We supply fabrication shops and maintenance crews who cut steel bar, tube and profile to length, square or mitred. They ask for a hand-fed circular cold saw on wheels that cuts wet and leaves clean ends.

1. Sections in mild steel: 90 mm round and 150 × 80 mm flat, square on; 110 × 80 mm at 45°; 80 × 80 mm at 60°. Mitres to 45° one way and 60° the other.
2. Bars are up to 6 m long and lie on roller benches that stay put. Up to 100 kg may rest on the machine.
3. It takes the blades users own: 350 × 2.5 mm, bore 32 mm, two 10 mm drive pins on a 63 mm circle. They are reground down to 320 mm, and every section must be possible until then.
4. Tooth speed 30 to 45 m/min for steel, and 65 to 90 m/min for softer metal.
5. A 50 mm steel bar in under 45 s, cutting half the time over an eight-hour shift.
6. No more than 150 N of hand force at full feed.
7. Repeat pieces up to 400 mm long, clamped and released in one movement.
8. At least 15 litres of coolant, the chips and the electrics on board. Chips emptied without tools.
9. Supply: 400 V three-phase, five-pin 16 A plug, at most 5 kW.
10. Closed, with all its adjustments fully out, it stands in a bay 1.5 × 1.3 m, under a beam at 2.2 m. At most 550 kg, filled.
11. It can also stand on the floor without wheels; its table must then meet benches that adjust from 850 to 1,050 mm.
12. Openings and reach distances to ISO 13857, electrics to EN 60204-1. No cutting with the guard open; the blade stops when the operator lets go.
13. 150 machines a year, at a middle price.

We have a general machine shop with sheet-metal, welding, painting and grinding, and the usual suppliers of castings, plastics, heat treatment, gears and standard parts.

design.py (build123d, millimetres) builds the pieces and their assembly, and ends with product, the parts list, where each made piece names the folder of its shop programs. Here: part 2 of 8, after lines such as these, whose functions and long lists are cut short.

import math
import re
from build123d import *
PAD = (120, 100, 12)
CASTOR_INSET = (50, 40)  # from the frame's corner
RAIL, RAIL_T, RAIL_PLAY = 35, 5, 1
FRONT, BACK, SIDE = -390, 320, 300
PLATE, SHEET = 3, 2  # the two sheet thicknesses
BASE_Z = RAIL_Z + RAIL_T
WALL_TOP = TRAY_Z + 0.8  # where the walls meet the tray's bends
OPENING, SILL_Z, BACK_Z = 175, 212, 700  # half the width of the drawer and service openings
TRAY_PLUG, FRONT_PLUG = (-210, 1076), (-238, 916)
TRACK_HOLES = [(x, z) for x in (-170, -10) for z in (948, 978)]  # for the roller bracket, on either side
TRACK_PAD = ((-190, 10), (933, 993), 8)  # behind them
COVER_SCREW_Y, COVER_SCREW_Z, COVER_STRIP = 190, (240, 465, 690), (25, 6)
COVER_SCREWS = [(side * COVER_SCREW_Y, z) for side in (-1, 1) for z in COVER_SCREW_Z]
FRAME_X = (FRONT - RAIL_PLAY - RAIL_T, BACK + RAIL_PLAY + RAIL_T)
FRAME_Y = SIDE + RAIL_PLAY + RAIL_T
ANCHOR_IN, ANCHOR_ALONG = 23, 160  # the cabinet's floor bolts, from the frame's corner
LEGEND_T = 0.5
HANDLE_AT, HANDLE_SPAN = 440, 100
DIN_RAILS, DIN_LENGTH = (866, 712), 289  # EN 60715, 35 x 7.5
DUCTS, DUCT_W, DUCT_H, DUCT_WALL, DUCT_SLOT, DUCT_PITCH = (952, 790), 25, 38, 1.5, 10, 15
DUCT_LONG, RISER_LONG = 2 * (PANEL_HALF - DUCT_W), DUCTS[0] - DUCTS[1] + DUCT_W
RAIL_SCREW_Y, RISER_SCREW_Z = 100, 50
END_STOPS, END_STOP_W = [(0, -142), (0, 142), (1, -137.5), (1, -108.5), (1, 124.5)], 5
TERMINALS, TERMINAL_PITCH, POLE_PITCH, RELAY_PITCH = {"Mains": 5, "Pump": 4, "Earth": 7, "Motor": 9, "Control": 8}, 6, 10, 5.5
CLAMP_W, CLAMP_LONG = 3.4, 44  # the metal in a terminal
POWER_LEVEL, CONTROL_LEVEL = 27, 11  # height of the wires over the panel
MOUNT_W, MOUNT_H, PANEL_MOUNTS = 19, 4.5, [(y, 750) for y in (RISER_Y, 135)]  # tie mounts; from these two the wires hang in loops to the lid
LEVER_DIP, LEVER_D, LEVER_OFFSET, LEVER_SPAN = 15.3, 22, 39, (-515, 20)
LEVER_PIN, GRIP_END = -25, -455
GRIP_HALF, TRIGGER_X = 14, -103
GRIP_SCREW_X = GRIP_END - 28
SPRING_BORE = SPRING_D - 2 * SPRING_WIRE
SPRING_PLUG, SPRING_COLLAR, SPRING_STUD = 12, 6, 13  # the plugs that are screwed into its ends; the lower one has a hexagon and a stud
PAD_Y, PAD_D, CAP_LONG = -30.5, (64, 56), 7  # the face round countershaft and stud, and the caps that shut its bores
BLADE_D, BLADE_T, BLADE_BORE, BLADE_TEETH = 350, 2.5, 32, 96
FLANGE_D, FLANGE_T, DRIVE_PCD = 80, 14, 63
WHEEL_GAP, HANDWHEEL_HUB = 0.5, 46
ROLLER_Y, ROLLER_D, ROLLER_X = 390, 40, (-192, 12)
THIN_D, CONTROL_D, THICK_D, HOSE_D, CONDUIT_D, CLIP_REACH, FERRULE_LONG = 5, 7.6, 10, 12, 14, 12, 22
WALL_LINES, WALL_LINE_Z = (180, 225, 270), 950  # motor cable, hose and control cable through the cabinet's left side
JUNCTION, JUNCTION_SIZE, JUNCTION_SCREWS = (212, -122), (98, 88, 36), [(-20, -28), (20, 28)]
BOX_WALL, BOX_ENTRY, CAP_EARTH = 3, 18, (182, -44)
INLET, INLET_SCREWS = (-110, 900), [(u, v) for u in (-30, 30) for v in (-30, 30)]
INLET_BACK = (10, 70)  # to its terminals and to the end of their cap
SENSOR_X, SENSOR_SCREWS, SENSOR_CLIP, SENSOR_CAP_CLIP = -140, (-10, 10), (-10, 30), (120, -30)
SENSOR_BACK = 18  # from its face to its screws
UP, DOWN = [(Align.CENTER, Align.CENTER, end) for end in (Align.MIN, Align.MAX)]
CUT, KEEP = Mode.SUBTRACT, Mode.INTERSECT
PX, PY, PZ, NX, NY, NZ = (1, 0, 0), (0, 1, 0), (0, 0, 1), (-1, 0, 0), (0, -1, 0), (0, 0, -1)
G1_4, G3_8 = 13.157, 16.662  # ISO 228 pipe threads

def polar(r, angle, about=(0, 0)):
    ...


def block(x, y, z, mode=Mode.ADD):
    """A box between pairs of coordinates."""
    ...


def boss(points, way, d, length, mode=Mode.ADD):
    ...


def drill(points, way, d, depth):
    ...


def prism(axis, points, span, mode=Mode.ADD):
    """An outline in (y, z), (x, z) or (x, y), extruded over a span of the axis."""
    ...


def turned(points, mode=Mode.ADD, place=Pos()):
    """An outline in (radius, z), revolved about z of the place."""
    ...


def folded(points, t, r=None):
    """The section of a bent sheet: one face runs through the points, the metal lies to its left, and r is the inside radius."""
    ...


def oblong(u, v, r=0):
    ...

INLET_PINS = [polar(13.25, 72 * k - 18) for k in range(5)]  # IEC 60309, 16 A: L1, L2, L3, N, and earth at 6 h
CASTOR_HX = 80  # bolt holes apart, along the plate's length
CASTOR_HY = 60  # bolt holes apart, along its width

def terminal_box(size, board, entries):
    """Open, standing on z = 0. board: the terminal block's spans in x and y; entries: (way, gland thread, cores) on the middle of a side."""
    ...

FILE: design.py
def make_shaft_circlip(sizes):
    groove, _, thick, back, lug, hole, gap = sizes
    inner, across = groove / 2, gap / 2 + hole
    with BuildPart() as ring:
        with BuildSketch() as flat:
            with Locations((0, 0.2 * back)):
                Circle(inner + 0.8 * back)  # the ring thins toward its lugs
            with Locations(*[(side * across, -0.6 * inner) for side in (-1, 1)]):
                Rectangle(2 * hole, inner + lug, align=(Align.CENTER, Align.MAX))
            Circle(inner + lug, mode=KEEP)
            Circle(inner, mode=CUT)
            Rectangle(gap, inner + 2 * lug, align=(Align.CENTER, Align.MAX), mode=CUT)
            fillet(flat.vertices(), 0.15 * back)
            with Locations(*[(side * across, -math.sqrt((inner + lug - hole) ** 2 - across ** 2)) for side in (-1, 1)]):
                Circle(hole / 2, mode=CUT)  # for the pliers
        extrude(amount=thick)
    return ring.part


# Ball bearing 6208, sealed and greased for life

WORM_BEARING_BORE = 40  # bore
WORM_BEARING_OD = 80  # outside diameter
WORM_BEARING_B = 18  # width
WORM_BEARING_R = 1.1  # corner radius, smallest
WORM_BEARING_LANDS = (52.8, 69.8)  # the seals lie between these diameters, 0.5 under the faces


def make_worm_bearing_outer_ring():
    (lip, land), r, wide = [d / 2 for d in WORM_BEARING_LANDS], WORM_BEARING_OD / 2, WORM_BEARING_B
    with BuildPart() as ring:
        turned([(lip, 0.5), (land, 0.5), (land, 0), (r, 0, WORM_BEARING_R), (r, wide, WORM_BEARING_R), (land, wide), (land, wide - 0.5), (lip, wide - 0.5)])
    return ring.part


def make_worm_bearing_inner_ring():
    r, land = WORM_BEARING_BORE / 2, WORM_BEARING_LANDS[0] / 2
    with BuildPart() as ring:
        turned([(r, 0, WORM_BEARING_R), (land, 0), (land, WORM_BEARING_B), (r, WORM_BEARING_B, WORM_BEARING_R)])
    return ring.part


# Drawn cup needle bearing HK2016, in which the worm's foot is free to move endwise

NEEDLE_BEARING_BORE = 20  # shaft diameter, inside the needles
NEEDLE_BEARING_OD = 26  # outside diameter, once pressed in
NEEDLE_BEARING_L = 16  # width
NEEDLE_BEARING_NEEDLE = 2  # needle diameter
NEEDLE_BEARING_N = 26  # needles
NEEDLE_BEARING_WALL = 1.0  # cup wall


def make_needle_bearing_cup():
    with BuildPart() as cup:
        Cylinder(NEEDLE_BEARING_OD / 2, NEEDLE_BEARING_L)
        fillet(cup.edges().filter_by(GeomType.CIRCLE), 0.8 * NEEDLE_BEARING_WALL)  # drawn and rolled over
        Cylinder(NEEDLE_BEARING_OD / 2 - NEEDLE_BEARING_WALL, NEEDLE_BEARING_L - 2 * NEEDLE_BEARING_WALL, mode=Mode.SUBTRACT)
        Cylinder(NEEDLE_BEARING_BORE / 2 + 0.2 * NEEDLE_BEARING_NEEDLE, NEEDLE_BEARING_L, mode=Mode.SUBTRACT)  # the lips keep the cage in
    return Pos(0, 0, NEEDLE_BEARING_L / 2) * cup.part


def make_needle_bearing_needles():
    middle, room = (NEEDLE_BEARING_BORE + NEEDLE_BEARING_NEEDLE) / 2, NEEDLE_BEARING_L - 2 * NEEDLE_BEARING_WALL
    with BuildPart() as needles:
        Cylinder(middle + 0.25 * NEEDLE_BEARING_NEEDLE, room - 0.2)  # the cage
        Cylinder(middle - 0.2 * NEEDLE_BEARING_NEEDLE, room, mode=Mode.SUBTRACT)
        with PolarLocations(middle, NEEDLE_BEARING_N):
            Cylinder(NEEDLE_BEARING_NEEDLE / 2 - 0.01, room - 0.4 * NEEDLE_BEARING_NEEDLE - 0.6)
    return Pos(0, 0, NEEDLE_BEARING_L / 2) * needles.part


# Thrust ball bearing 51104

THRUST_BALL_BEARING_BORE = 20  # bore of the shaft washer
THRUST_BALL_BEARING_OD = 35  # outside diameter of the housing washer
THRUST_BALL_BEARING_H = 10  # height
THRUST_BALL_BEARING_HB = 21  # bore of the housing washer, clear of the shaft
THRUST_BALL_BEARING_R = 0.3  # smallest corner radius of the washers
THRUST_BALL_BEARING_BALL = 5.556  # ball diameter
THRUST_BALL_BEARING_N = 13  # balls


def thrust_ball_bearing_helper(bore, outside):
    with BuildPart() as washer:
        Cylinder(outside / 2, (THRUST_BALL_BEARING_H - 0.55 * THRUST_BALL_BEARING_BALL) / 2, align=(Align.CENTER, Align.CENTER, Align.MIN))
        Cylinder(bore / 2, THRUST_BALL_BEARING_H, mode=Mode.SUBTRACT)
        fillet(washer.edges().filter_by(GeomType.CIRCLE).group_by(Axis.Z)[0], THRUST_BALL_BEARING_R)
        with Locations((0, 0, THRUST_BALL_BEARING_H / 2 + 0.02 * THRUST_BALL_BEARING_BALL - 0.02)):
            Torus((THRUST_BALL_BEARING_BORE + THRUST_BALL_BEARING_OD) / 4, 0.52 * THRUST_BALL_BEARING_BALL, mode=Mode.SUBTRACT)  # the groove that the balls run in
    return washer.part


def make_thrust_ball_bearing_housing_washer():
    return thrust_ball_bearing_helper(THRUST_BALL_BEARING_HB, THRUST_BALL_BEARING_OD)


def make_thrust_ball_bearing_balls():
    with BuildPart() as balls:
        Cylinder((THRUST_BALL_BEARING_BORE + THRUST_BALL_BEARING_OD) / 4 + 0.58 * THRUST_BALL_BEARING_BALL, 0.35 * THRUST_BALL_BEARING_BALL)  # the cage
        Cylinder((THRUST_BALL_BEARING_BORE + THRUST_BALL_BEARING_OD) / 4 - 0.58 * THRUST_BALL_BEARING_BALL, THRUST_BALL_BEARING_H, mode=Mode.SUBTRACT)
        with PolarLocations((THRUST_BALL_BEARING_BORE + THRUST_BALL_BEARING_OD) / 4, THRUST_BALL_BEARING_N):
            Sphere(THRUST_BALL_BEARING_BALL / 2)
    return Pos(0, 0, THRUST_BALL_BEARING_H / 2) * balls.part


def make_thrust_ball_bearing_shaft_washer():
    return Location((0, 0, THRUST_BALL_BEARING_H), (180, 0, 0)) * thrust_ball_bearing_helper(THRUST_BALL_BEARING_BORE, THRUST_BALL_BEARING_OD - 0.2)


# Shaft seal DIN 3760 A

def make_shaft_seal(d, outside, wide):
    """The air side lies on z = 0."""
    r, rim, edge = d / 2, outside / 2, wide - 2
    with BuildPart() as seal:
        turned([(rim - 0.6, 0), (rim, 0.8), (rim, wide - 0.8), (rim - 0.6, wide), (rim - 2, wide), (rim - 2, 2), (r + 2.5, 2), (r + 2, 3), (r + 2.5, edge + 1.5), (r + 1.5, edge + 1.5), (r, edge), (r + 1.5, 2), (r + 1.5, 0)])
        with Locations((0, 0, edge - 0.5)):
            Torus(r + 2.5, 0.6)  # garter spring
    return seal.part


# Clamping lever M12

CLAMP_LEVER_L = 108  # lever length, from the axis to the tip
CLAMP_LEVER_D = 12  # thread diameter
CLAMP_LEVER_STUD = 80  # stud length below the seat
CLAMP_LEVER_HUB = 28  # hub diameter
CLAMP_LEVER_COLLAR = 21  # diameter of the insert's seat
CLAMP_LEVER_SEAT = 10  # height of the insert below the hub
CLAMP_LEVER_HH = 41  # height of the hub's top over the seat
CLAMP_LEVER_H = 62  # height of the lever's tip over the seat
CLAMP_LEVER_LIFT = 5  # lift that frees the teeth


def make_clamp_lever_insert():
    with BuildPart() as insert:
        Cylinder(CLAMP_LEVER_COLLAR / 2, CLAMP_LEVER_SEAT, align=UP)
        chamfer(insert.edges().group_by(Axis.Z)[0], 0.5)
        Cylinder(0.31 * CLAMP_LEVER_HUB, CLAMP_LEVER_SEAT + 0.3 * CLAMP_LEVER_HH, align=UP)  # toothed part, inside the hub
        with Locations((0, 0, CLAMP_LEVER_SEAT)):
            Cylinder(0.12 * CLAMP_LEVER_HUB, 0.95 * CLAMP_LEVER_HH - CLAMP_LEVER_SEAT, align=UP)  # screw that holds the lever
        with Locations((0, 0, 0.88 * CLAMP_LEVER_HH)):
            Cylinder(0.23 * CLAMP_LEVER_HUB, 0.1 * CLAMP_LEVER_HH, align=UP)
        with Locations((0, 0, 0.98 * CLAMP_LEVER_HH)):
            Box(0.5 * CLAMP_LEVER_HUB, 0.07 * CLAMP_LEVER_HUB, 0.1 * CLAMP_LEVER_HH, mode=CUT)  # screwdriver slot
        with Locations((0, 0, -CLAMP_LEVER_STUD)):
            Cone(0.4 * CLAMP_LEVER_D, CLAMP_LEVER_D / 2, 0.1 * CLAMP_LEVER_D, align=UP)
        with Locations((0, 0, 0.1 * CLAMP_LEVER_D - CLAMP_LEVER_STUD)):
            Cylinder(CLAMP_LEVER_D / 2, CLAMP_LEVER_STUD - 0.1 * CLAMP_LEVER_D, align=UP)
    return insert.part


def make_clamp_lever_lever():
    with BuildPart() as lever:
        # the arm: ovals from the hub up to the tip
        for x, z, w, h in [(0, 0.7 * CLAMP_LEVER_HH, 0.62, 0.5), (0.3 * CLAMP_LEVER_L, 0.86 * CLAMP_LEVER_HH, 0.54, 0.42), (0.65 * CLAMP_LEVER_L, CLAMP_LEVER_H - 0.42 * CLAMP_LEVER_HUB, 0.64, 0.44), (CLAMP_LEVER_L, CLAMP_LEVER_H - 0.2 * CLAMP_LEVER_HUB, 0.68, 0.4)]:
            with BuildSketch(Plane((x, 0, z), x_dir=(0, 1, 0), z_dir=(1, 0, 0))):
                Ellipse(w * CLAMP_LEVER_HUB / 2, h * CLAMP_LEVER_HUB / 2)
        loft()
        fillet(lever.edges().group_by(Axis.X)[-1], 0.1 * CLAMP_LEVER_HUB)
        with Locations((0, 0, CLAMP_LEVER_SEAT)):
            Cone(CLAMP_LEVER_HUB / 2, 0.44 * CLAMP_LEVER_HUB, CLAMP_LEVER_HH - CLAMP_LEVER_SEAT, align=UP)
        fillet(lever.edges().filter_by(GeomType.CIRCLE).group_by(Axis.Z)[-1], 0.08 * CLAMP_LEVER_HUB)
        with Locations((0, 0, CLAMP_LEVER_SEAT)):
            Cylinder(0.31 * CLAMP_LEVER_HUB + 0.1, 0.3 * CLAMP_LEVER_HH + 0.3, align=UP, mode=CUT)
        Cylinder(0.12 * CLAMP_LEVER_HUB + 0.1, CLAMP_LEVER_HH, align=UP, mode=CUT)
        with Locations((0, 0, 0.88 * CLAMP_LEVER_HH - CLAMP_LEVER_LIFT - 2.5)):  # room for the lift, the pressed spring and the screw's head
            Cylinder(0.23 * CLAMP_LEVER_HUB + 0.15, CLAMP_LEVER_HH, align=UP, mode=CUT)
    return lever.part


# Star knob DIN 6336

STAR_D = 32  # diameter over the lobes
STAR_H = 21  # height
STAR_HUB = 12  # hub diameter
STAR_HUB_H = 10  # hub's face to the lobes' underside
STAR_THREAD = 6  # M6
STAR_INSERT = 7  # diameter of the steel moulded in
STAR_STUD = 25  # stud length below the hub
STAR_ANCHOR = 12  # depth of the stud in the knob


def make_star_knob():
    with BuildPart() as knob:
        with BuildSketch(Plane.XY.offset(STAR_HUB_H)) as star:
            Circle(STAR_D / 2)
            with PolarLocations(STAR_D * 0.56, 7):
                Circle(STAR_D * 0.15, mode=CUT)
            fillet(star.vertices(), STAR_D * 0.06)
        extrude(amount=STAR_H - STAR_HUB_H)
        with Locations((0, 0, STAR_H - STAR_D * 0.9)):
            Sphere(STAR_D * 0.9, mode=KEEP)  # domed top
        fillet(knob.faces().sort_by(Axis.Z)[-1].edges(), STAR_D * 0.03)
        Cylinder(STAR_HUB / 2, STAR_HUB_H, align=UP)
        Cylinder(STAR_INSERT / 2, STAR_ANCHOR, align=UP, mode=CUT)
    return knob.part


def make_star_insert():
    with BuildPart() as insert:
        turned([*shank(STAR_THREAD, STAR_STUD), (STAR_INSERT / 2, 0), (STAR_INSERT / 2, STAR_ANCHOR), (0, STAR_ANCHOR)])
    return insert.part


# Emergency stop, 22 mm

ESTOP_D = 22  # threaded body in the hole
ESTOP_COLLAR = 29.5  # collar diameter
ESTOP_COLLAR_H = 14  # collar height
ESTOP_HEAD = 38  # mushroom head diameter
ESTOP_RISE = 44  # head's top above the panel
ESTOP_TRAVEL = 5  # travel to the latch
ESTOP_PANEL = SHEET + LEGEND_T  # panel thickness that it is drawn for
ESTOP_MAX_PANEL = 5  # thickest panel
ESTOP_NUT = 29  # fixing ring diameter
ESTOP_NUT_H = 6  # fixing ring height
ESTOP_DEEP = 47  # depth behind the panel's front, without solder tabs
ESTOP_BLOCK_W = 10  # width of one contact block
ESTOP_BLOCK_L = 38  # length of the contact blocks
ESTOP_BLOCKS = 2  # contact blocks side by side
ESTOP_SCREW = 5.5  # head of a terminal screw, turned from behind


def make_estop_body():
    with BuildPart() as body:
        Cylinder(ESTOP_COLLAR / 2, ESTOP_COLLAR_H, align=UP)
        fillet(body.edges().group_by(Axis.Z)[-1], 1.2)
        Cylinder(ESTOP_D / 2, ESTOP_MAX_PANEL + ESTOP_NUT_H + 2, rotation=(180, 0, 0), align=UP)
        with Locations((0, 0, ESTOP_COLLAR_H)):
            Cylinder(0.41 * ESTOP_D + 0.15, 2 * ESTOP_TRAVEL + 2, mode=CUT)  # the head's stem slides here
    return body.part


def make_estop_head():
    stem, skirt = 0.41 * ESTOP_D, ESTOP_COLLAR_H + ESTOP_TRAVEL
    with BuildPart() as head:
        turned([(0, ESTOP_COLLAR_H - 0.8), (stem, ESTOP_COLLAR_H - 0.8), (stem, skirt), (ESTOP_COLLAR / 2, skirt), (ESTOP_HEAD / 2, ESTOP_RISE - 6), (ESTOP_HEAD / 2, ESTOP_RISE, 3), (0, ESTOP_RISE)])
    return head.part


def make_estop_nut():
    with BuildPart() as nut:
        with Locations((0, 0, -ESTOP_PANEL - ESTOP_NUT_H / 2)):
            Cylinder(ESTOP_NUT / 2, ESTOP_NUT_H)
            with PolarLocations(ESTOP_NUT / 2, 12):
                Cylinder(0.05 * ESTOP_NUT, ESTOP_NUT_H, mode=CUT)
            Cylinder(ESTOP_D / 2, ESTOP_NUT_H, mode=CUT)
    return nut.part


def make_estop_contacts():
    top = -ESTOP_MAX_PANEL - ESTOP_NUT_H - 2
    with BuildPart() as contacts:
        with Locations((0, 0, top - 3)):
            Box(ESTOP_COLLAR, ESTOP_COLLAR, 6)  # coupling on the body's end
        fillet(contacts.edges().filter_by(Axis.Z), 2)
        with Locations((0, 0, (top - 6 - ESTOP_DEEP) / 2)), GridLocations(0, ESTOP_BLOCK_W, 1, ESTOP_BLOCKS):
            Box(ESTOP_BLOCK_L, ESTOP_BLOCK_W - 0.3, ESTOP_DEEP + top - 6)
        with GridLocations(ESTOP_BLOCK_L, ESTOP_BLOCK_W, 2, ESTOP_BLOCKS), Locations((0, 0, 8 - ESTOP_DEEP)):
            Box(12, 4.5, 4.5, mode=CUT)  # the wire goes in at the block's end
        with GridLocations(ESTOP_BLOCK_L - 10, ESTOP_BLOCK_W, 2, ESTOP_BLOCKS):
            with Locations((0, 0, -ESTOP_DEEP)):
                Cylinder(ESTOP_SCREW / 2 + 0.5, 6, mode=CUT)
            with Locations((0, 0, 2.2 - ESTOP_DEEP)):
                Cylinder(ESTOP_SCREW / 2, 2.4)  # terminal screw, sunk
    return contacts.part


# Cam switch, 48 mm plate

CAM_SWITCH_A = 48  # front plate, square
CAM_SWITCH_PLATE = 8  # height of its frame
CAM_SWITCH_FACE = 1  # the dial that clips in over the screws
CAM_SWITCH_E = 36  # fixing holes apart, both ways
CAM_SWITCH_SCREW = 4  # fixing screw
CAM_SWITCH_SCREW_L = 12  # fixing screw's length, for panels up to 3 mm
CAM_SWITCH_CENTRE = 10  # panel hole for the shaft
CAM_SWITCH_PANEL = 2  # panel thickness that it is drawn for
CAM_SWITCH_B = 43  # switch body, square
CAM_SWITCH_BASE = 18  # depth of the indexing part behind the panel
CAM_SWITCH_STAGE = 9.6  # depth of one contact stage
CAM_SWITCH_STAGES = 3  # stages, two contacts each
SPEED_STAGES = 4  # eight contacts: two of them make the star point for the high speed
CAM_SWITCH_GRIP = 34  # knob's grip length
CAM_SWITCH_KNOB_D = 29  # knob's disc
CAM_SWITCH_KNOB_H = 20  # knob height above the plate
CAM_SWITCH_STEP = 60  # between two positions
MAIN_KNOB_H, MAIN_KNOB_W = 32, 13  # the main switch's grip, with its padlock slide
CAM_SCREWS = [(x * CAM_SWITCH_E / 2, y * CAM_SWITCH_E / 2) for x in (-1, 1) for y in (-1, 1)]


def cam_switch_dial(mode=Mode.ADD):
    half = CAM_SWITCH_A / 2 - 2
    prism("z", oblong((-half, half), (-half, half), 1), (CAM_SWITCH_PLATE - CAM_SWITCH_FACE, CAM_SWITCH_PLATE), mode)


def make_cam_switch_plate():
    with BuildPart() as plate:
        Box(CAM_SWITCH_A, CAM_SWITCH_A, CAM_SWITCH_PLATE, align=UP)
        fillet(plate.edges().filter_by(Axis.Z), 3)
        cam_switch_dial(CUT)
        Hole(CAM_SWITCH_CENTRE / 2 - 1)
        with Locations(*[(x, y, CAM_SWITCH_PLATE) for x, y in CAM_SCREWS]):
            CounterBoreHole(CAM_SWITCH_SCREW / 2 + 0.1, CAM_SWITCH_SCREW - 0.1, CAM_SWITCH_PLATE / 2)
    return plate.part


def make_cam_switch_face(angles):
    """It has a mark for each position, clockwise from the top."""
    with BuildPart() as face:
        cam_switch_dial()
        Hole(CAM_SWITCH_CENTRE / 2 - 1)
        with Locations(*[Rot(0, 0, -angle) for angle in angles]), Locations((0, CAM_SWITCH_KNOB_D / 2 + 4, CAM_SWITCH_PLATE)):
            Box(1, 3, 0.6, mode=CUT)
    return face.part


def make_cam_switch_body(stages=CAM_SWITCH_STAGES):
    with BuildPart() as body:
        with Locations((0, 0, -CAM_SWITCH_PANEL - CAM_SWITCH_BASE / 2)):
            Box(CAM_SWITCH_B, CAM_SWITCH_B, CAM_SWITCH_BASE)
        fillet(body.edges().filter_by(Axis.Z), 4)
        for k in range(stages):
            z = -CAM_SWITCH_PANEL - CAM_SWITCH_BASE - k * CAM_SWITCH_STAGE
            with BuildSketch(Plane.XY.offset(z)):
                RectangleRounded(CAM_SWITCH_B - 3, CAM_SWITCH_B - 3, 2)
            extrude(amount=-0.6)
            with BuildSketch(Plane.XY.offset(z - 0.6)):
                RectangleRounded(CAM_SWITCH_B, CAM_SWITCH_B - 3, 2)
            extrude(amount=0.6 - CAM_SWITCH_STAGE)
            with Locations(*[(x * CAM_SWITCH_B / 2, y * CAM_SWITCH_B / 4, z - CAM_SWITCH_STAGE / 2) for x in (-1, 1) for y in (-1, 1)]):
                Box(9, 0.2 * CAM_SWITCH_B, CAM_SWITCH_STAGE - 2.6, mode=CUT)  # room for the wires
            boss([(1.5 - CAM_SWITCH_B / 2, y * CAM_SWITCH_B / 4, z - CAM_SWITCH_STAGE / 2) for y in (-1, 1)], PX, 6, CAM_SWITCH_B - 3)  # terminal screws
        with BuildSketch(Plane.XY.offset(-CAM_SWITCH_PANEL - CAM_SWITCH_BASE - stages * CAM_SWITCH_STAGE)):
            RectangleRounded(CAM_SWITCH_B - 6, CAM_SWITCH_B - 6, 3)
        extrude(amount=-2)
        with Locations((0, 0, -CAM_SWITCH_PANEL)):
            Cylinder(CAM_SWITCH_CENTRE / 2 - 2, 2 * CAM_SWITCH_PLATE + 1, mode=CUT)  # the shaft's socket
            with GridLocations(CAM_SWITCH_E, CAM_SWITCH_E, 2, 2):
                Cylinder(CAM_SWITCH_SCREW / 2, 24, mode=CUT)  # threads for the fixing screws, 12 deep
    return body.part


def make_cam_switch_knob(high=CAM_SWITCH_KNOB_H, wide=8):
    with BuildPart() as knob:
        boss([(0, 0, CAM_SWITCH_PLATE + 0.2)], PZ, CAM_SWITCH_KNOB_D, 5)
        with BuildSketch(Plane.XY.offset(CAM_SWITCH_PLATE + 3)):
            SlotOverall(CAM_SWITCH_GRIP, wide, rotation=90)
        extrude(amount=high - 3, taper=2)
        fillet(knob.edges().group_by(Axis.Z)[-1], 1)
        boss([(0, 0, CAM_SWITCH_PLATE + 1)], NZ, CAM_SWITCH_CENTRE - 4.2, 2 * CAM_SWITCH_PLATE + CAM_SWITCH_PANEL)  # shaft into the switch
    return knob.part


def make_padlock_slide():
    top = CAM_SWITCH_PLATE + MAIN_KNOB_H
    with BuildPart() as slide:
        prism("x", [(-14, top), (14, top), (13, top + 8, 4), (-13, top + 8, 4)], (-3, 3))
        drill([(-3, y, top + 4) for y in (-6, 6)], PX, 5, 6)
    return slide.part


# Selector switch, 22 mm

SELECTOR_REACH = 14  # handle's length from the axis to its pointer end
SELECTOR_BEZEL = 30  # bezel diameter
SELECTOR_RIM = 9  # bezel height above the panel
SELECTOR_FACE = 23  # diameter of the turning part in the bezel
SELECTOR_TALL = 25  # highest point above the panel
SELECTOR_DRAWN = 45
SELECTOR_PANEL = SHEET + LEGEND_T  # panel thickness that the nut is drawn for
SELECTOR_BLOCK = 40  # length of the contact block
SELECTOR_DEPTH = 45  # depth behind the panel's front, without wires


def make_selector_head():
    with BuildPart() as head:
        with Locations((0, 0, SELECTOR_RIM / 2)):
            Cylinder(SELECTOR_BEZEL / 2, SELECTOR_RIM)
        chamfer(head.edges().group_by(Axis.Z)[-1], 1.5)
        with Locations((0, 0, -8)):
            Cylinder(11, 16)  # M22 barrel through the panel
        with Locations((0, 11.5, -0.4 * SELECTOR_PANEL)):
            Box(3, 2.4, 0.8 * SELECTOR_PANEL)  # lug that sits in the hole's notch
        with Locations((0, 0, SELECTOR_RIM / 2 + 1)):
            Cylinder(SELECTOR_FACE / 2 + 0.15, SELECTOR_RIM - 2, mode=CUT)  # pocket for the turning part
        with Locations((0, 0, -9)):
            Cylinder(8, 14, mode=CUT)
    return head.part


def make_selector_nut():
    with BuildPart() as nut:
        with Locations((0, 0, -SELECTOR_PANEL - 2.5)):
            Cylinder(14.3, 5)
            Cylinder(11, 5, mode=CUT)
            with PolarLocations(14.6, 12):
                Cylinder(1.2, 5, mode=CUT)  # grips for the ring spanner
    return nut.part


def make_selector_handle():
    with BuildPart() as handle:
        with Locations((0, 0, SELECTOR_RIM / 2 + 1.25)):
            Cylinder(SELECTOR_FACE / 2, SELECTOR_RIM - 1.5)
        with BuildSketch(Plane.XY.offset(SELECTOR_RIM + 0.3)):
            with Locations((0, (SELECTOR_REACH - 13) / 2)):
                RectangleRounded(8, SELECTOR_REACH + 13, 3.5)
        extrude(amount=SELECTOR_TALL - SELECTOR_RIM - 0.3, taper=3)
        fillet(handle.edges().group_by(Axis.Z)[-1], 0.8)
        with Locations((0, SELECTOR_REACH / 2 + 1, SELECTOR_TALL)):
            Box(1.6, SELECTOR_REACH - 5, 1, mode=CUT)  # pointer line
    return handle.part.rotate(Axis.Z, SELECTOR_DRAWN)


def make_selector_contacts():
    deep = SELECTOR_DEPTH - 20
    with BuildPart() as block:
        with Locations((0, 0, -16)):
            Box(30, 34, 8)  # carrier, clamped on the barrel
        with Locations((0, 0, -14)):
            Cylinder(11.05, 4, mode=CUT)
        with Locations((0, 0, -20 - deep / 2)):
            Box(SELECTOR_BLOCK, 9.8, deep)
        with Locations((0, 0, -SELECTOR_DEPTH)), GridLocations(SELECTOR_BLOCK - 10, 0, 2, 1):
            Cylinder(3.3, 8, mode=CUT)
        with Locations((0, 0, 3 - SELECTOR_DEPTH)), GridLocations(SELECTOR_BLOCK - 10, 0, 2, 1):
            Cylinder(2.9, 2)  # terminal screws
        with Locations((0, 0, 8 - SELECTOR_DEPTH)), GridLocations(SELECTOR_BLOCK, 0, 2, 1):
            Box(8, 5, 4, mode=CUT)  # wire entries
    return block.part


# Standard parts and small bought units

SOCKET_HEADS = {5: (8.5, 4), 6: (10, 5), 8: (13, 6), 10: (16, 8), 12: (18, 10), 16: (24, 14)}  # ISO 4762: head, key
BUTTON_HEADS = {4: (7.6, 2.2, 2.5), 5: (9.5, 2.75, 3), 6: (10.5, 3.3, 4), 8: (14, 4.4, 5)}  # ISO 7380: head, height, key
HEXAGONS = {5: (8, 3.5), 6: (10, 4), 8: (13, 5.3), 10: (16, 6.4), 12: (18, 7.5), 16: (24, 10), 20: (30, 12.5)}  # ISO 4017: across flats, head height
WELD_NUTS = {4: (6, 9, 3.5), 5: (7, 10, 4), 6: (8, 11, 5), 10: (12.5, 17, 8)}  # DIN 929: hole, across flats, height
NUT_HOLE = {d: sizes[0] for d, sizes in WELD_NUTS.items()}
TAB_WASHER_T = 1.25


def hexagon(across, z0, z1, mode=Mode.ADD):
    prism("z", [polar(across / math.sqrt(3), 60 * k) for k in range(6)], (z0, z1), mode)


def shank(d, length):
    return [(0, -length), (d / 2 - 0.6, -length), (d / 2, 0.6 - length), (d / 2, 0)]


def make_socket_screw(d, length):
    head, key = SOCKET_HEADS[d]
    with BuildPart() as screw:
        turned([*shank(d, length), (head / 2, 0), (head / 2, 0.9 * d), (head / 2 - 0.09 * d, d), (0, d)])
        hexagon(key, 0.45 * d, d, CUT)
    return screw.part


def make_button_screw(d, length):
    head, high, key = BUTTON_HEADS[d]
    with BuildPart() as screw:
        turned([*shank(d, length), (head / 2, 0), (head / 2, 0.45 * high, 0.4 * high), (0.7 * key, high), (0, high)])
        hexagon(key, 0.35 * high, high, CUT)
    return screw.part


def make_hex_bolt(d, length):
    across, high = HEXAGONS[d]
    with BuildPart() as bolt:
        hexagon(across, 0, high)
        turned([(0, 0), (0.6 * across, 0), (0.6 * across, 0.85 * high), (across / 2 - 0.1, high), (0, high)], KEEP)
        turned([*shank(d, length), (0, 0)])
    return bolt.part


def make_set_screw(d, length):
    with BuildPart() as screw:
        turned([*shank(d, length), (0, 0)])
        hexagon(d / 2, -0.6 * d, 0, CUT)
    return screw.part


def make_shoulder_screw(d, shoulder, thread, length, head, high):
    """The shoulder stands on z = 0."""
    with BuildPart() as screw:
        turned([*shank(thread, length), (d / 2, 0), (d / 2, shoulder), (head / 2, shoulder), (head / 2, shoulder + high), (0, shoulder + high)])
        hexagon(d / 2, shoulder + 0.5, shoulder + high, CUT)
    return screw.part


def make_nut(d, high):
    across = HEXAGONS[d][0]
    with BuildPart() as nut:
        turned([(d / 2, 0), (across / 2 - 0.1, 0), (0.6 * across, 0.1 * d), (0.6 * across, high - 0.1 * d), (across / 2 - 0.1, high), (d / 2, high)])
        hexagon(across, 0, high, KEEP)
    return nut.part


def make_insert_nut(d, high):
    """ISO 7040."""
    with BuildPart() as nut:
        add(make_nut(d, high))
        turned([(d / 2, high), (0.75 * d, high), (0.75 * d, high + 0.3 * d, 0.11 * d), (d / 2, high + 0.3 * d)])
    return nut.part


def make_ring(bore, outside, high):
    with BuildPart() as ring:
        Cylinder(outside / 2, high, align=UP)
        Hole(bore / 2)
    return ring.part


def make_dowel(d, length):
    with BuildPart() as pin:
        Cylinder(d / 2, length, align=UP)
        chamfer(pin.edges().filter_by(GeomType.CIRCLE), d / 10)
    return pin.part


def make_threaded_rod(d, length):
    with BuildPart() as rod:
        turned([*shank(d, length), (0, 0)])
    return rod.part


def make_key(wide, high, length):
    """DIN 6885 A, along z, standing on y = 0."""
    with BuildPart() as key:
        prism("y", oblong((-wide / 2, wide / 2), (-length / 2, length / 2), wide / 2 - 0.05), (0, high))
    return key.part


def make_shaft_nut(d, outside):
    """DIN 981 KM."""
    with BuildPart() as nut:
        turned([(d / 2, 0), (outside / 2 - 3.5, 0), (outside / 2, 2), (outside / 2, 7), (d / 2, 7)])
        with PolarLocations(outside / 2, 4):
            Box(4, 5, 14, mode=CUT)
    return nut.part


def make_tab_washer():
    """DIN 5406 MB6; the tab at +y is bent into the nut."""
    with BuildPart() as washer:
        turned([(15.05, 0), (19.3, 0), (24.5, 2.4), (24, 3.5), (19, TAB_WASHER_T), (15.05, TAB_WASHER_T)])
        with PolarLocations(23, 13, 90 + 180 / 13):
            Box(7, 5, 10, mode=CUT)
        block((-4, 4), (21.8, 26), (0, 5), CUT)
        block((-2.4, 2.4), (20.55, 21.8), (1.3, 6))
        block((-2.5, 2.5), (12.5, 16), (0, TAB_WASHER_T))
    return washer.part


def make_o_ring(bore, cord):
    with BuildPart() as ring:
        Torus((bore + cord) / 2, cord / 2)
    return ring.part


def make_grease_nipple():
    """DIN 71412 A, M10 x 1."""
    with BuildPart() as nipple:
        turned([*shank(10, 5.5), (3, 0), (3, 3), (2.45, 4.4), (2.45, 5.8), (3.25, 6.8), (3.25, 7.9), (1.6, 10.5), (0, 10.5)])
        hexagon(11, 0, 3)
        drill([(0, 0, 3)], NZ, 2.5, 9)
    return nipple.part


def make_tee_nut(d):
    """DIN 508 for T-slot 14; its shoulders lie on z = 0."""
    with BuildPart() as nut:
        block((-11, 11), (-11, 11), (-8, 0))
        block((-6.8, 6.8), (-11, 11), (0, 8))
        Hole(d / 2)
    return nut.part


def spring_plug_body():
    """Screw-in end of a tension spring, EN 13906-2."""
    r = SPRING_BORE / 2  # its round thread is drawn plain, at the root
    with BuildPart(mode=Mode.PRIVATE) as body:
        turned([(0, 0), (r - 1, 0), (r, 1), (r, SPRING_PLUG - 1), (r - 1, SPRING_PLUG), (0, SPRING_PLUG)])
    return body.part


def make_spring_plug():
    with BuildPart() as plug:
        add(spring_plug_body())
        drill([(0, 0, 0)], PZ, 8, SPRING_PLUG)  # M8
        drill([(x, 0, SPRING_PLUG) for x in (-15, 15)], NZ, 5, 6)  # for a pin spanner
    return plug.part


def make_spring_foot():
    with BuildPart() as foot:
        turned([*shank(8, SPRING_STUD), (0, 0)])
        hexagon(24, 0, SPRING_COLLAR)
        with Locations((0, 0, SPRING_COLLAR)):
            add(spring_plug_body())
    return foot.part


def make_sealing_cap(d):
    """Rubber on a steel cup; its closed side lies on z = 0."""
    with BuildPart() as cap:
        turned([(0, 0), (d / 2, 0, 1), (d / 2, CAP_LONG - 0.8), (d / 2 - 0.6, CAP_LONG), (d / 2 - 2, CAP_LONG), (d / 2 - 2, 2), (0, 2)])
    return cap.part

def make_weld_nut(d):
    hole, across, high = WELD_NUTS[d]
    with BuildPart() as nut:
        hexagon(across, 0, high)
        boss([(0, 0, 0)], NZ, hole - 0.2, 0.5)
        Hole(d / 2)
    return nut.part


def make_weld_stud():
    """ISO 13918 PT, M6 x 16."""
    with BuildPart() as stud:
        turned([(0, 0), (3.75, 0), (3.75, 1), (3, 1), (3, 15.4), (2.4, 16), (0, 16)])
    return stud.part


def make_clinch_stud(d, length):
    """Its head lies flush in the sheet, at z = 0."""
    with BuildPart() as stud:
        turned([*shank(d, length), (0, 0)], place=Rot(180, 0, 0))
    return stud.part


def make_flange_nut():
    """DIN 6923, M6."""
    with BuildPart() as nut:
        turned([(0, 0), (7.1, 0), (7.1, 1.1), (4.9, 2.1), (0, 2.1)])
        hexagon(10, 0, 6)
        Hole(3)
    return nut.part


def make_spring_pin(d, length):
    """ISO 8752."""
    with BuildPart() as pin:
        add(make_dowel(d, length))
        Hole(0.3 * d)
        block((0, d), (-0.05 * d, 0.05 * d), (0, length), CUT)
    return pin.part


def make_oiler():
    """DIN 3410 F, 6 across, driven in flush."""
    with BuildPart() as oiler:
        turned([(0, -7), (2.6, -7), (3.005, -6), (3.005, 0), (1.6, 0), (1.4, -0.8), (0.8, -0.2), (0, -0.1)])
    return oiler.part


def make_wing_screw():
    with BuildPart() as screw:
        turned([*shank(6, 10), (6, 0), (4.5, 7), (0, 7)])
        prism("y", [(-4, 1), (4, 1), (16, 8, 4), (11, 15, 3), (0, 6), (-11, 15, 3), (-16, 8, 4)], (-1.2, 1.2))
    return screw.part


def make_hole_plug(hole, wall, rise=1.5):
    """Its barb catches behind a wall of that thickness."""
    r = hole / 2
    with BuildPart() as plug:
        turned([(0, 0), (r - 1.2, 0), (r - 1.2, -wall - 5), (r - 0.5, -wall - 5), (r + 0.4, -wall - 0.6), (r, -wall), (r, 0), (r + 3, 0), (r + 3, rise, 1), (0, rise)])
        with Locations((0, 0, -wall - 5)), PolarLocations(0, 3, angular_range=180):
            Box(hole + 2, 1.5, wall + 4.5, align=UP, mode=CUT)
    return plug.part


def make_breather():
    with BuildPart() as plug:
        turned([*shank(G3_8, 10), (11, 0), (11, 2), (7, 2), (7, 10), (10, 10), (10, 16, 3), (0, 16)])
        hexagon(17, 2, 8)
    return plug.part


def make_sight_glass():
    with BuildPart() as glass:
        turned([*shank(G3_8, 9), (11, 0), (11, 2), (0, 2)])
        hexagon(19, 2, 7)
        drill([(0, 0, 7)], NZ, 13, 2)
    return glass.part


def make_hose_tail(thread, length, across):
    with BuildPart() as tail:
        turned([*shank(thread, length), (4.5, 0), (4.5, 9), (4, 9), (4, 14), (4.5, 14), (4, 19), (4.5, 19), (4, 24), (4.5, 24), (3.8, 28), (0, 28)])
        hexagon(across, 0, 6)
        Hole(3)
    return tail.part


def make_hose_ferrule():
    """Crimped over the hose's end on the barbs; the hose leaves it at z = 0."""
    with BuildPart() as ferrule:
        turned([(4.5, -FERRULE_LONG), (HOSE_D / 2 + 0.5, -FERRULE_LONG, 1), (HOSE_D / 2 + 0.5, 0), (HOSE_D / 2, 0), (HOSE_D / 2, 1 - FERRULE_LONG), (4.5, 1 - FERRULE_LONG)])
    return ferrule.part


def make_gland(thread, bore):
    with BuildPart() as gland:
        turned([*shank(thread, 9), (thread / 2 + 1, 0), (thread / 2 + 1, 24, 5), (0, 24)])
        hexagon(thread + 4, 0, 5)
        hexagon(thread + 4, 10, 18)
        Hole(bore / 2)
    return gland.part


def make_back_nut(thread, across):
    with BuildPart() as nut:
        hexagon(across, 0, 5)
        Hole(thread / 2)
    return nut.part


JUNCTION_BOARD, JUNCTION_EARTH_X, JUNCTION_EARTH_Y = ((-24, 24), (-13, 13)), -30, 20


def make_junction_box():
    with BuildPart() as box:
        add(terminal_box(JUNCTION_SIZE, JUNCTION_BOARD, [(PY, 16, TERMINALS["Control"]), (NX, 12, 4), (NY, 12, 3)]))
        block((JUNCTION_EARTH_X - 4, JUNCTION_EARTH_X + 4), (10, JUNCTION_EARTH_Y), (BOX_WALL, 11))  # earth terminal
        drill([(JUNCTION_EARTH_X, JUNCTION_EARTH_Y - 4, 7)], PY, 4, JUNCTION_SIZE[1] / 2)
        drill([(x, y, 0) for x, y in JUNCTION_SCREWS], PZ, 5.5, BOX_WALL)
    return box.part


def make_cable_clip(d):
    """The line runs along y over the origin."""
    r = d / 2 + 1
    with BuildPart() as clip:
        boss([(0, -5, r)], PY, 2 * r, 10)
        prism("z", [(0, -5), (CLIP_REACH + 5, -5, 4), (CLIP_REACH + 5, 5, 4), (0, 5)], (0, 2))
        drill([(0, -5, r)], PY, d, 10)
        drill([(CLIP_REACH, 0, 0)], PZ, 4.4, 2)
    return clip.part


def make_mains_inlet():
    with BuildPart() as inlet:
        prism("z", oblong((-37.5, 37.5), (-37.5, 37.5), 6), (0, 5))
        turned([(0, -INLET_BACK[0]), (19, -INLET_BACK[0]), (19, 5 - INLET_BACK[1]), (10, 5 - INLET_BACK[1]), (10, -INLET_BACK[1]), (22, -INLET_BACK[1], 3), (22, 0), (31, 0), (31, 48), (28.3, 48), (28.3, 10), (0, 10)])
        drill([(*pin, 10) for pin in INLET_PINS], NZ, 7, 10 + INLET_BACK[0])
        drill([(*pin, 2) for pin in INLET_PINS], PZ, 9, 2)  # takes the pin's collar
        drill([(u, v, 0) for u, v in INLET_SCREWS], PZ, 5.5, 5)
    return inlet.part


def make_inlet_pin():
    with BuildPart() as pin:
        turned([(0, 0), (1.3, 0), (1.3, -INLET_BACK[0]), (3.5, -INLET_BACK[0]), (3.5, 2), (4.5, 2), (4.5, 4), (3.5, 4), (3.5, 10), (2.5, 10), (2.5, 45, 2), (0, 45)])
    return pin.part


def make_valve_body():
    with BuildPart() as body:
        turned([(0, -32), (3.8, -32), (4.5, -28), (4, -28), (4, -13), (4.5, -13), (4.5, -10), (G1_4 / 2, -10), (G1_4 / 2, 0), (4.5, 0), (4.5, 39), (4, 39), (4, 54), (4.5, 54), (3.8, 58), (0, 58)])
        hexagon(21, 0, 36)
        Hole(3)
        drill([(0, 4.9, 18)], PY, 6.1, 6)
        drill([(0, 4.9, 18)], PY, 8.2, 2.2)
    return body.part


def make_valve_handle():
    with BuildPart() as handle:
        boss([(0, 5, 18)], PY, 6, 8)
        boss([(0, 5, 18)], PY, 8, 2)
        prism("y", [(-7, 11, 6), (7, 11, 6), (4, 42, 3), (-4, 42, 3)], (11, 21))
    return handle.part


def make_door_sensor():
    """The switch, or its coded magnet on the door; the face lies on y = 0."""
    with BuildPart() as sensor:
        prism("z", oblong((-20, 20), (-26, 0), 2), (0, 12))
        drill([(x, -SENSOR_BACK, 0) for x in SENSOR_SCREWS], PZ, 4.3, 8)
        drill([(x, -SENSOR_BACK, 8) for x in SENSOR_SCREWS], PZ, 8, 4)
    return sensor.part


def make_din_rail():
    with BuildPart() as rail:
        prism("x", [(-17.5, 7.5), (-17.5, 6.5), (-13.5, 6.5), (-13.5, 0), (13.5, 0), (13.5, 6.5), (17.5, 6.5), (17.5, 7.5), (12.5, 7.5), (12.5, 1), (-12.5, 1), (-12.5, 7.5)], (-DIN_LENGTH / 2, DIN_LENGTH / 2))
        drill([(side * RAIL_SCREW_Y, 0, 0) for side in (-1, 1)], PZ, 4.5, 1)
    return rail.part


BREAKER, CONTACTOR, SUPPLY, FUSE_HOLDER, TERMINAL = (45, 90, 70, 45, 44), (45, 58, 73, 35, 51), (54, 90, 55, 45, 44), (36, 80, 58, 45, 44), (48, 42, 33, 31.5)
SAFETY_RELAY = (18, 90, 70, 45, 44)


def rail_device(wide, high, deep, nose, shoulder):
    """Clipped over a 35 mm rail that lies on z = 0."""
    block((-wide / 2, wide / 2), (-high / 2, high / 2), (2, 7.5 + shoulder))
    block((-wide / 2, wide / 2), (-nose / 2, nose / 2), (2, 7.5 + deep))
    block((-wide, wide), (-17, 17), (2, 7.5), CUT)
    block((-wide, wide), (-17.6, 17.6), (6.3, 7.5), CUT)


def clamps(high, ways, pitch, x=0, level=POWER_LEVEL, sides=(-1, 1)):
    """Wire entries in the faces at -y and +y, each with the well of its screw."""
    row = [x + (k - (ways - 1) / 2) * pitch for k in range(ways)]
    for side in sides:
        drill([(u, side * high / 2, level) for u in row], (0, -side, 0), 4.5, 8)
        drill([(u, side * (high / 2 - 5), level + 5) for u in row], PZ, 4, 80)


def make_motor_breaker():
    front = 7.5 + BREAKER[2]
    with BuildPart() as breaker:
        rail_device(*BREAKER)
        clamps(BREAKER[1], 3, POLE_PITCH)
        boss([(5, 0, front)], PZ, 28, 3)
        block((2, 8), (-13, 13), (front, front + 11))  # rotary handle
        drill([(-15, 12, front)], NZ, 9, 1.5)  # current dial
    return breaker.part


def make_contactor():
    with BuildPart() as contactor:
        rail_device(*CONTACTOR)
        clamps(CONTACTOR[1], 3, POLE_PITCH, -3)
        clamps(CONTACTOR[1], 2, TERMINAL_PITCH, DUCT_PITCH, CONTROL_LEVEL)  # coil below, mirror contact above
        block((-6, 6), (-5, 5), (5 + CONTACTOR[2], 10 + CONTACTOR[2]), CUT)  # the armature shows here
    return contactor.part


def make_safety_relay():
    with BuildPart() as relay:
        rail_device(*SAFETY_RELAY)
        for level in (CONTROL_LEVEL, POWER_LEVEL):
            clamps(SAFETY_RELAY[1], 3, RELAY_PITCH, level=level)
        drill([(0, y, 7.5 + SAFETY_RELAY[2]) for y in (-8, 0, 8)], NZ, 3, 1)  # lamps
    return relay.part


def make_tie_mount():
    """The wires run along y over its bridge."""
    half = MOUNT_W / 2
    with BuildPart() as mount:
        prism("z", oblong((-half, half), (-half, half), 2), (0, 1.5))
        block((-4, 4), (-5, 5), (1.5, MOUNT_H))
        block((-4, 4), (-2.5, 2.5), (1.5, 3.2), CUT)
    return mount.part


def make_control_supply():
    with BuildPart() as supply:
        rail_device(*SUPPLY)
        clamps(SUPPLY[1], 3, TERMINAL_PITCH, -DUCT_PITCH, sides=[-1])  # L1, L2 and earth
        clamps(SUPPLY[1], 3, TERMINAL_PITCH, DUCT_PITCH, sides=[-1])  # 24 V, and 0 V twice
        with Locations((0, SUPPLY[1] / 2, 28)), GridLocations(5, 0, 9, 1):
            Box(2, 4, 30, mode=CUT)  # vents
    return supply.part


def make_fuse_holder():
    with BuildPart() as holder:
        rail_device(*FUSE_HOLDER)
        clamps(FUSE_HOLDER[1], 2, FUSE_HOLDER[0] / 2)
        with Locations((0, 0, 7.5 + FUSE_HOLDER[2])), GridLocations(FUSE_HOLDER[0] / 2, 0, 2, 1):
            Box(14, 36, 10)  # fuse drawers
    return holder.part


def make_terminal_clamp():
    """Two screw cages on one current bar."""
    across, end = (-CLAMP_W / 2, CLAMP_W / 2), CLAMP_LONG / 2
    with BuildPart() as clamp:
        block(across, (-end, end), (POWER_LEVEL - 3, POWER_LEVEL + 5))
        block(across, (8 - end, end - 8), (POWER_LEVEL - 1.5, POWER_LEVEL + 5), CUT)
        drill([(0, -end, POWER_LEVEL)], PY, 2.6, CLAMP_LONG)
        boss([(0, side * (TERMINAL[0] / 2 - 5), POWER_LEVEL + 5) for side in (-1, 1)], PZ, 3.2, 4)
        block((-0.3, 0.3), (-end, end), (POWER_LEVEL + 8, POWER_LEVEL + 9), CUT)
    return clamp.part


def terminal_ways(row):
    return [Pos((k - (TERMINALS[row] - 1) / 2) * TERMINAL_PITCH, 0, 0) for k in range(TERMINALS[row])]


def earth_foot(mode=Mode.ADD):
    """It joins the clamps to each other and to the rail."""
    half = TERMINALS["Earth"] * TERMINAL_PITCH / 2 - 1
    prism("x", [(-17, 7.5), (17, 7.5), (17, 9.5), (2, 9.5), (2, POWER_LEVEL - 3), (-2, POWER_LEVEL - 3), (-2, 9.5), (-17, 9.5)], (-half, half), mode)


def make_earth_bar():
    clamp = make_terminal_clamp()
    with BuildPart() as bar:
        add([way * clamp for way in terminal_ways("Earth")])
        earth_foot()
    return bar.part


def make_terminals(row):
    with BuildPart() as housing:
        rail_device(TERMINALS[row] * TERMINAL_PITCH, *TERMINAL)
        clamps(TERMINAL[0], TERMINALS[row], TERMINAL_PITCH)
        with Locations(*terminal_ways(row)), Locations((0, 0, POWER_LEVEL + 1)):
            Box(CLAMP_W, CLAMP_LONG, 8, mode=CUT)
        if row == "Earth":
            earth_foot(CUT)
    return housing.part


def make_end_stop():
    with BuildPart() as stop:
        rail_device(END_STOP_W, 46, 28, 24, 18)
    return stop.part


def make_wiring_duct(long, screw_at, slots, wide):
    """Along x; each slot is (x, the side of its wall)."""
    with BuildPart() as duct:
        block((-long / 2, long / 2), (-DUCT_W / 2, DUCT_W / 2), (0, DUCT_H))
        block((-long / 2, long / 2), (DUCT_WALL - DUCT_W / 2, DUCT_W / 2 - DUCT_WALL), (DUCT_WALL, DUCT_H - 1.5), CUT)
        block((-long / 2, long / 2), (DUCT_WALL + 0.6 - DUCT_W / 2, DUCT_W / 2 - DUCT_WALL - 0.6), (DUCT_WALL, DUCT_H), CUT)
        with Locations(*[(x, side * DUCT_W / 2, 5) for x, side in slots]):
            Box(wide, 4 * DUCT_WALL, DUCT_H, align=UP, mode=CUT)
        drill([(side * screw_at, 0, 0) for side in (-1, 1)], PZ, 4.5, DUCT_WALL)
    return duct.part


def make_cross_duct():
    return make_wiring_duct(DUCT_LONG, RAIL_SCREW_Y, [(k * DUCT_PITCH, side) for k in range(-9, 10) for side in (-1, 1)], DUCT_SLOT)


def make_riser_duct():
    return make_wiring_duct(RISER_LONG, RISER_SCREW_Z, [(end * (RISER_LONG - DUCT_W) / 2, 1) for end in (-1, 1)], DUCT_W)


def make_duct_cover(long):
    lip = DUCT_W / 2 - DUCT_WALL - 0.6
    half = [(DUCT_W / 2, 1.5), (DUCT_W / 2, 0), (lip, 0), (lip, -1.5), (lip + 0.5, -1.5), (lip, -3), (lip - 1, -3), (lip - 1, 0)]
    with BuildPart() as cover:
        prism("x", [(y, DUCT_H + z) for y, z in half + [(-y, z) for y, z in half[::-1]]], (-long / 2, long / 2))
    return cover.part


def make_legend_plate():
    with BuildPart() as plate:
        prism("z", [(-15, -15, 14), (15, -15, 14), (15, 35, 2), (-15, 35, 2)], (0, LEGEND_T))
        block((-13.5, 13.5), (17, 33), (0, 2))
        Hole(11.15)
        block((-1.6, 1.6), (0, 13), (0, LEGEND_T), CUT)
    return plate.part


def make_bow_handle():
    with BuildPart() as handle:
        prism("y", folded([(HANDLE_SPAN / 2 + 6, 0), (HANDLE_SPAN / 2 + 6, 42), (-HANDLE_SPAN / 2 - 6, 42), (-HANDLE_SPAN / 2 - 6, 0)], 12, 10), (-10, 10))
        fillet([e for e in handle.edges() if abs(e.center().Y) > 9 and e.center().Z > 1], 3)
        drill([(side * HANDLE_SPAN / 2, 0, 0) for side in (-1, 1)], PZ, 6, 13)
    return handle.part


def make_swivel_handle():
    with BuildPart() as handle:
        turned([*shank(10, 14), (10, 0), (10, 4), (8, 8, 6), (8.5, 26, 60), (14, 68, 20), (12, 84, 9), (0, 84)])
    return handle.part


def make_handwheel():
    """Dished disc, 115 across, with a crank handle."""
    with BuildPart() as wheel:
        turned([(7, 0), (20, 0), (20, 26, 6), (46, 36, 6), (57.5, 36, 8), (57.5, 55, 6), (45, 55, 5), (42, 45, 4), (15, 41, 3), (13, HANDWHEEL_HUB), (7, HANDWHEEL_HUB)])
        block((-2.5, 2.5), (0, 9.3), (0, HANDWHEEL_HUB), CUT)  # keyway DIN 6885
        turned([(0, 50), (6, 50), (6, 57), (8, 59, 2), (6, 114, 10), (7, 122, 4), (0, 122)], place=Pos(0, -49, 0))
    return wheel.part


def make_trigger_grip():
    """About the lever's axis, from its inner end along -x."""
    with BuildPart() as grip:
        prism("z", [(0, 14, 2), (-132, 11, 5), (-127, -25, 3), (-82, -22, 4), (-69, -14, 6), (-57, -17, 6), (-46, -14, 8), (-35, -17, 6), (-23, -14, 8), (0, -15, 2)], (-GRIP_HALF, GRIP_HALF))
        prism("x", oblong((-26, 14), (-GRIP_HALF, GRIP_HALF), 7), (-134, 2), KEEP)
        prism("z", folded([(-127, -22), (-123, -62), (-81, -62), (-78, -17)], 4, 13), (-7, 7))  # finger guard
        drill([(0, 0, 0)], NX, LEVER_D + 0.2, GRIP_END - LEVER_SPAN[0])
        drill([(GRIP_SCREW_X - GRIP_END, 0, 0)], NZ, 4.5, GRIP_HALF)
        block((TRIGGER_X - 12.2, TRIGGER_X + 12.2), (-30, -14), (-5.2, 5.2), CUT)
    return grip.part


def make_trigger():
    with BuildPart() as trigger:
        prism("z", [(TRIGGER_X + x, *rest) for x, *rest in ((-12, -18), (-12, -34, 2), (0, -31, 10), (12, -33, 2), (12, -18))], (-5, 5))
    return trigger.part


def make_blade():
    r, pitch, edges = BLADE_D / 2, 360 / BLADE_TEETH, []
    for k in range(BLADE_TEETH):
        tip, rake, gullet, back, land, next_tip = [polar(r - deep, k * pitch + at - 0.62) for deep, at in ((0, 0), (2.6, -0.2), (4.6, 0.35), (4.3, 1.1), (0.6, 2.9), (0, pitch))]
        edges += [Edge.make_line(tip, rake), Edge.make_three_point_arc(rake, gullet, back), Edge.make_line(back, land), Edge.make_line(land, next_tip)]
    with BuildPart() as blade:
        extrude(Face(Wire(edges)), BLADE_T / 2, both=True)
        Hole(BLADE_BORE / 2)
        with PolarLocations(DRIVE_PCD / 2, 2, 90):
            Hole(5.5)
        with PolarLocations(22.5, 2):
            Hole(4)
    return blade.part


def make_hinge_pin_half():
    with BuildPart() as half:
        turned([(0, -30), (5, -30, 3), (5, 0), (3, 0), (3, 20, 1), (0, 20)])
    return half.part


def make_hinge_cup_half():
    with BuildPart() as half:
        turned([(3.1, 0), (5, 0), (5, 30, 3), (0, 30), (0, 22), (3.1, 22)])
    return half.part


def make_roller_axle():
    long = ROLLER_X[1] - ROLLER_X[0]
    with BuildPart() as axle:
        turned([(4, 0), (6, 0), (6, long), (4, long), (4, long - 16), (0, long - 16), (0, 16), (4, 16)])
    return axle.part


def make_roller_tube():
    long, r = ROLLER_X[1] - ROLLER_X[0], ROLLER_D / 2
    with BuildPart() as tube:
        turned([(6.05, 0.5), (10, 0.5), (10, 3), (r, 3, 2), (r, long - 3, 2), (10, long - 3), (10, long - 0.5), (6.05, long - 0.5), (6.05, long - 15), (r - 2, long - 15), (r - 2, 15), (6.05, 15)])
    return tube.part


# Trolley

def make_trolley_rail(length, holes=()):
    """Angle iron along x, mitred, with its heel on the x axis."""
    with BuildPart() as rail:
        prism("x", [(0, 0), (RAIL, 0), (RAIL, RAIL_T), (RAIL_T, RAIL_T), (RAIL_T, RAIL), (0, RAIL)], (0, length))
        prism("z", [(0, 0), (length, 0), (length - RAIL, RAIL), (RAIL, RAIL)], (0, RAIL), KEEP)
        for x in holes:
            drill([(x, ANCHOR_IN, 0)], PZ, NUT_HOLE[10], RAIL_T)
    return rail.part


def make_trolley_side():
    length = FRAME_X[1] - FRAME_X[0]
    return make_trolley_rail(length, (ANCHOR_ALONG, length - ANCHOR_ALONG))


def make_trolley_end():
    return make_trolley_rail(2 * FRAME_Y)


def make_castor_pad():
    """About the castor's axis, with the frame's corner at -x, -y."""
    with BuildPart() as pad:
        prism("z", oblong((-CASTOR_INSET[0], PAD[0] - CASTOR_INSET[0]), (-CASTOR_INSET[1], PAD[1] - CASTOR_INSET[1]), 3), (-PAD[2] / 2, PAD[2] / 2))
        with GridLocations(CASTOR_HX, CASTOR_HY, 2, 2):
            Hole(4)  # M8
    return pad.part


# Cabinet

def make_cabinet_side():
    with BuildPart() as side:
        prism("z", folded([(FRONT, -OPENING), (FRONT, -SIDE), (BACK, -SIDE), (BACK, -OPENING)], PLATE), (BASE_Z, WALL_TOP))
        drill([(x, -SIDE, z) for x, z in TRACK_HOLES], PY, 7, PLATE)
        drill([(BACK, y, z) for y, z in COVER_SCREWS if y < 0], NX, 7, PLATE)
    return side.part


def make_cabinet_right():
    with BuildPart() as side:
        add(make_cabinet_side())
        drill([(FRONT, *FRONT_PLUG)], PX, 22, PLATE)
    return side.part


def make_cabinet_left():
    with BuildPart() as side:
        add(make_cabinet_side())
        mirror(about=Plane.XZ, mode=Mode.REPLACE)
        for x, d in zip(WALL_LINES, (20.3, 13.5, 20.3)):
            drill([(x, SIDE, WALL_LINE_Z)], NY, d, PLATE)
    return side.part


def make_track_pad():
    *plan, t = TRACK_PAD
    with BuildPart() as pad:
        prism("y", oblong(*plan, 5), (0, t))
        drill([(x, 0, z) for x, z in TRACK_HOLES], PY, 6, t)  # M6
    return pad.part


COVER_STRIP_Z = (COVER_SCREW_Z[0] - 15, COVER_SCREW_Z[-1] + 15)


def make_cover_strip():
    wide, t = COVER_STRIP
    with BuildPart() as strip:
        block((-t, 0), (-wide / 2, wide / 2), COVER_STRIP_Z)
        drill([(0, 0, z) for z in COVER_SCREW_Z], NX, 6, t)  # M6
    return strip.part
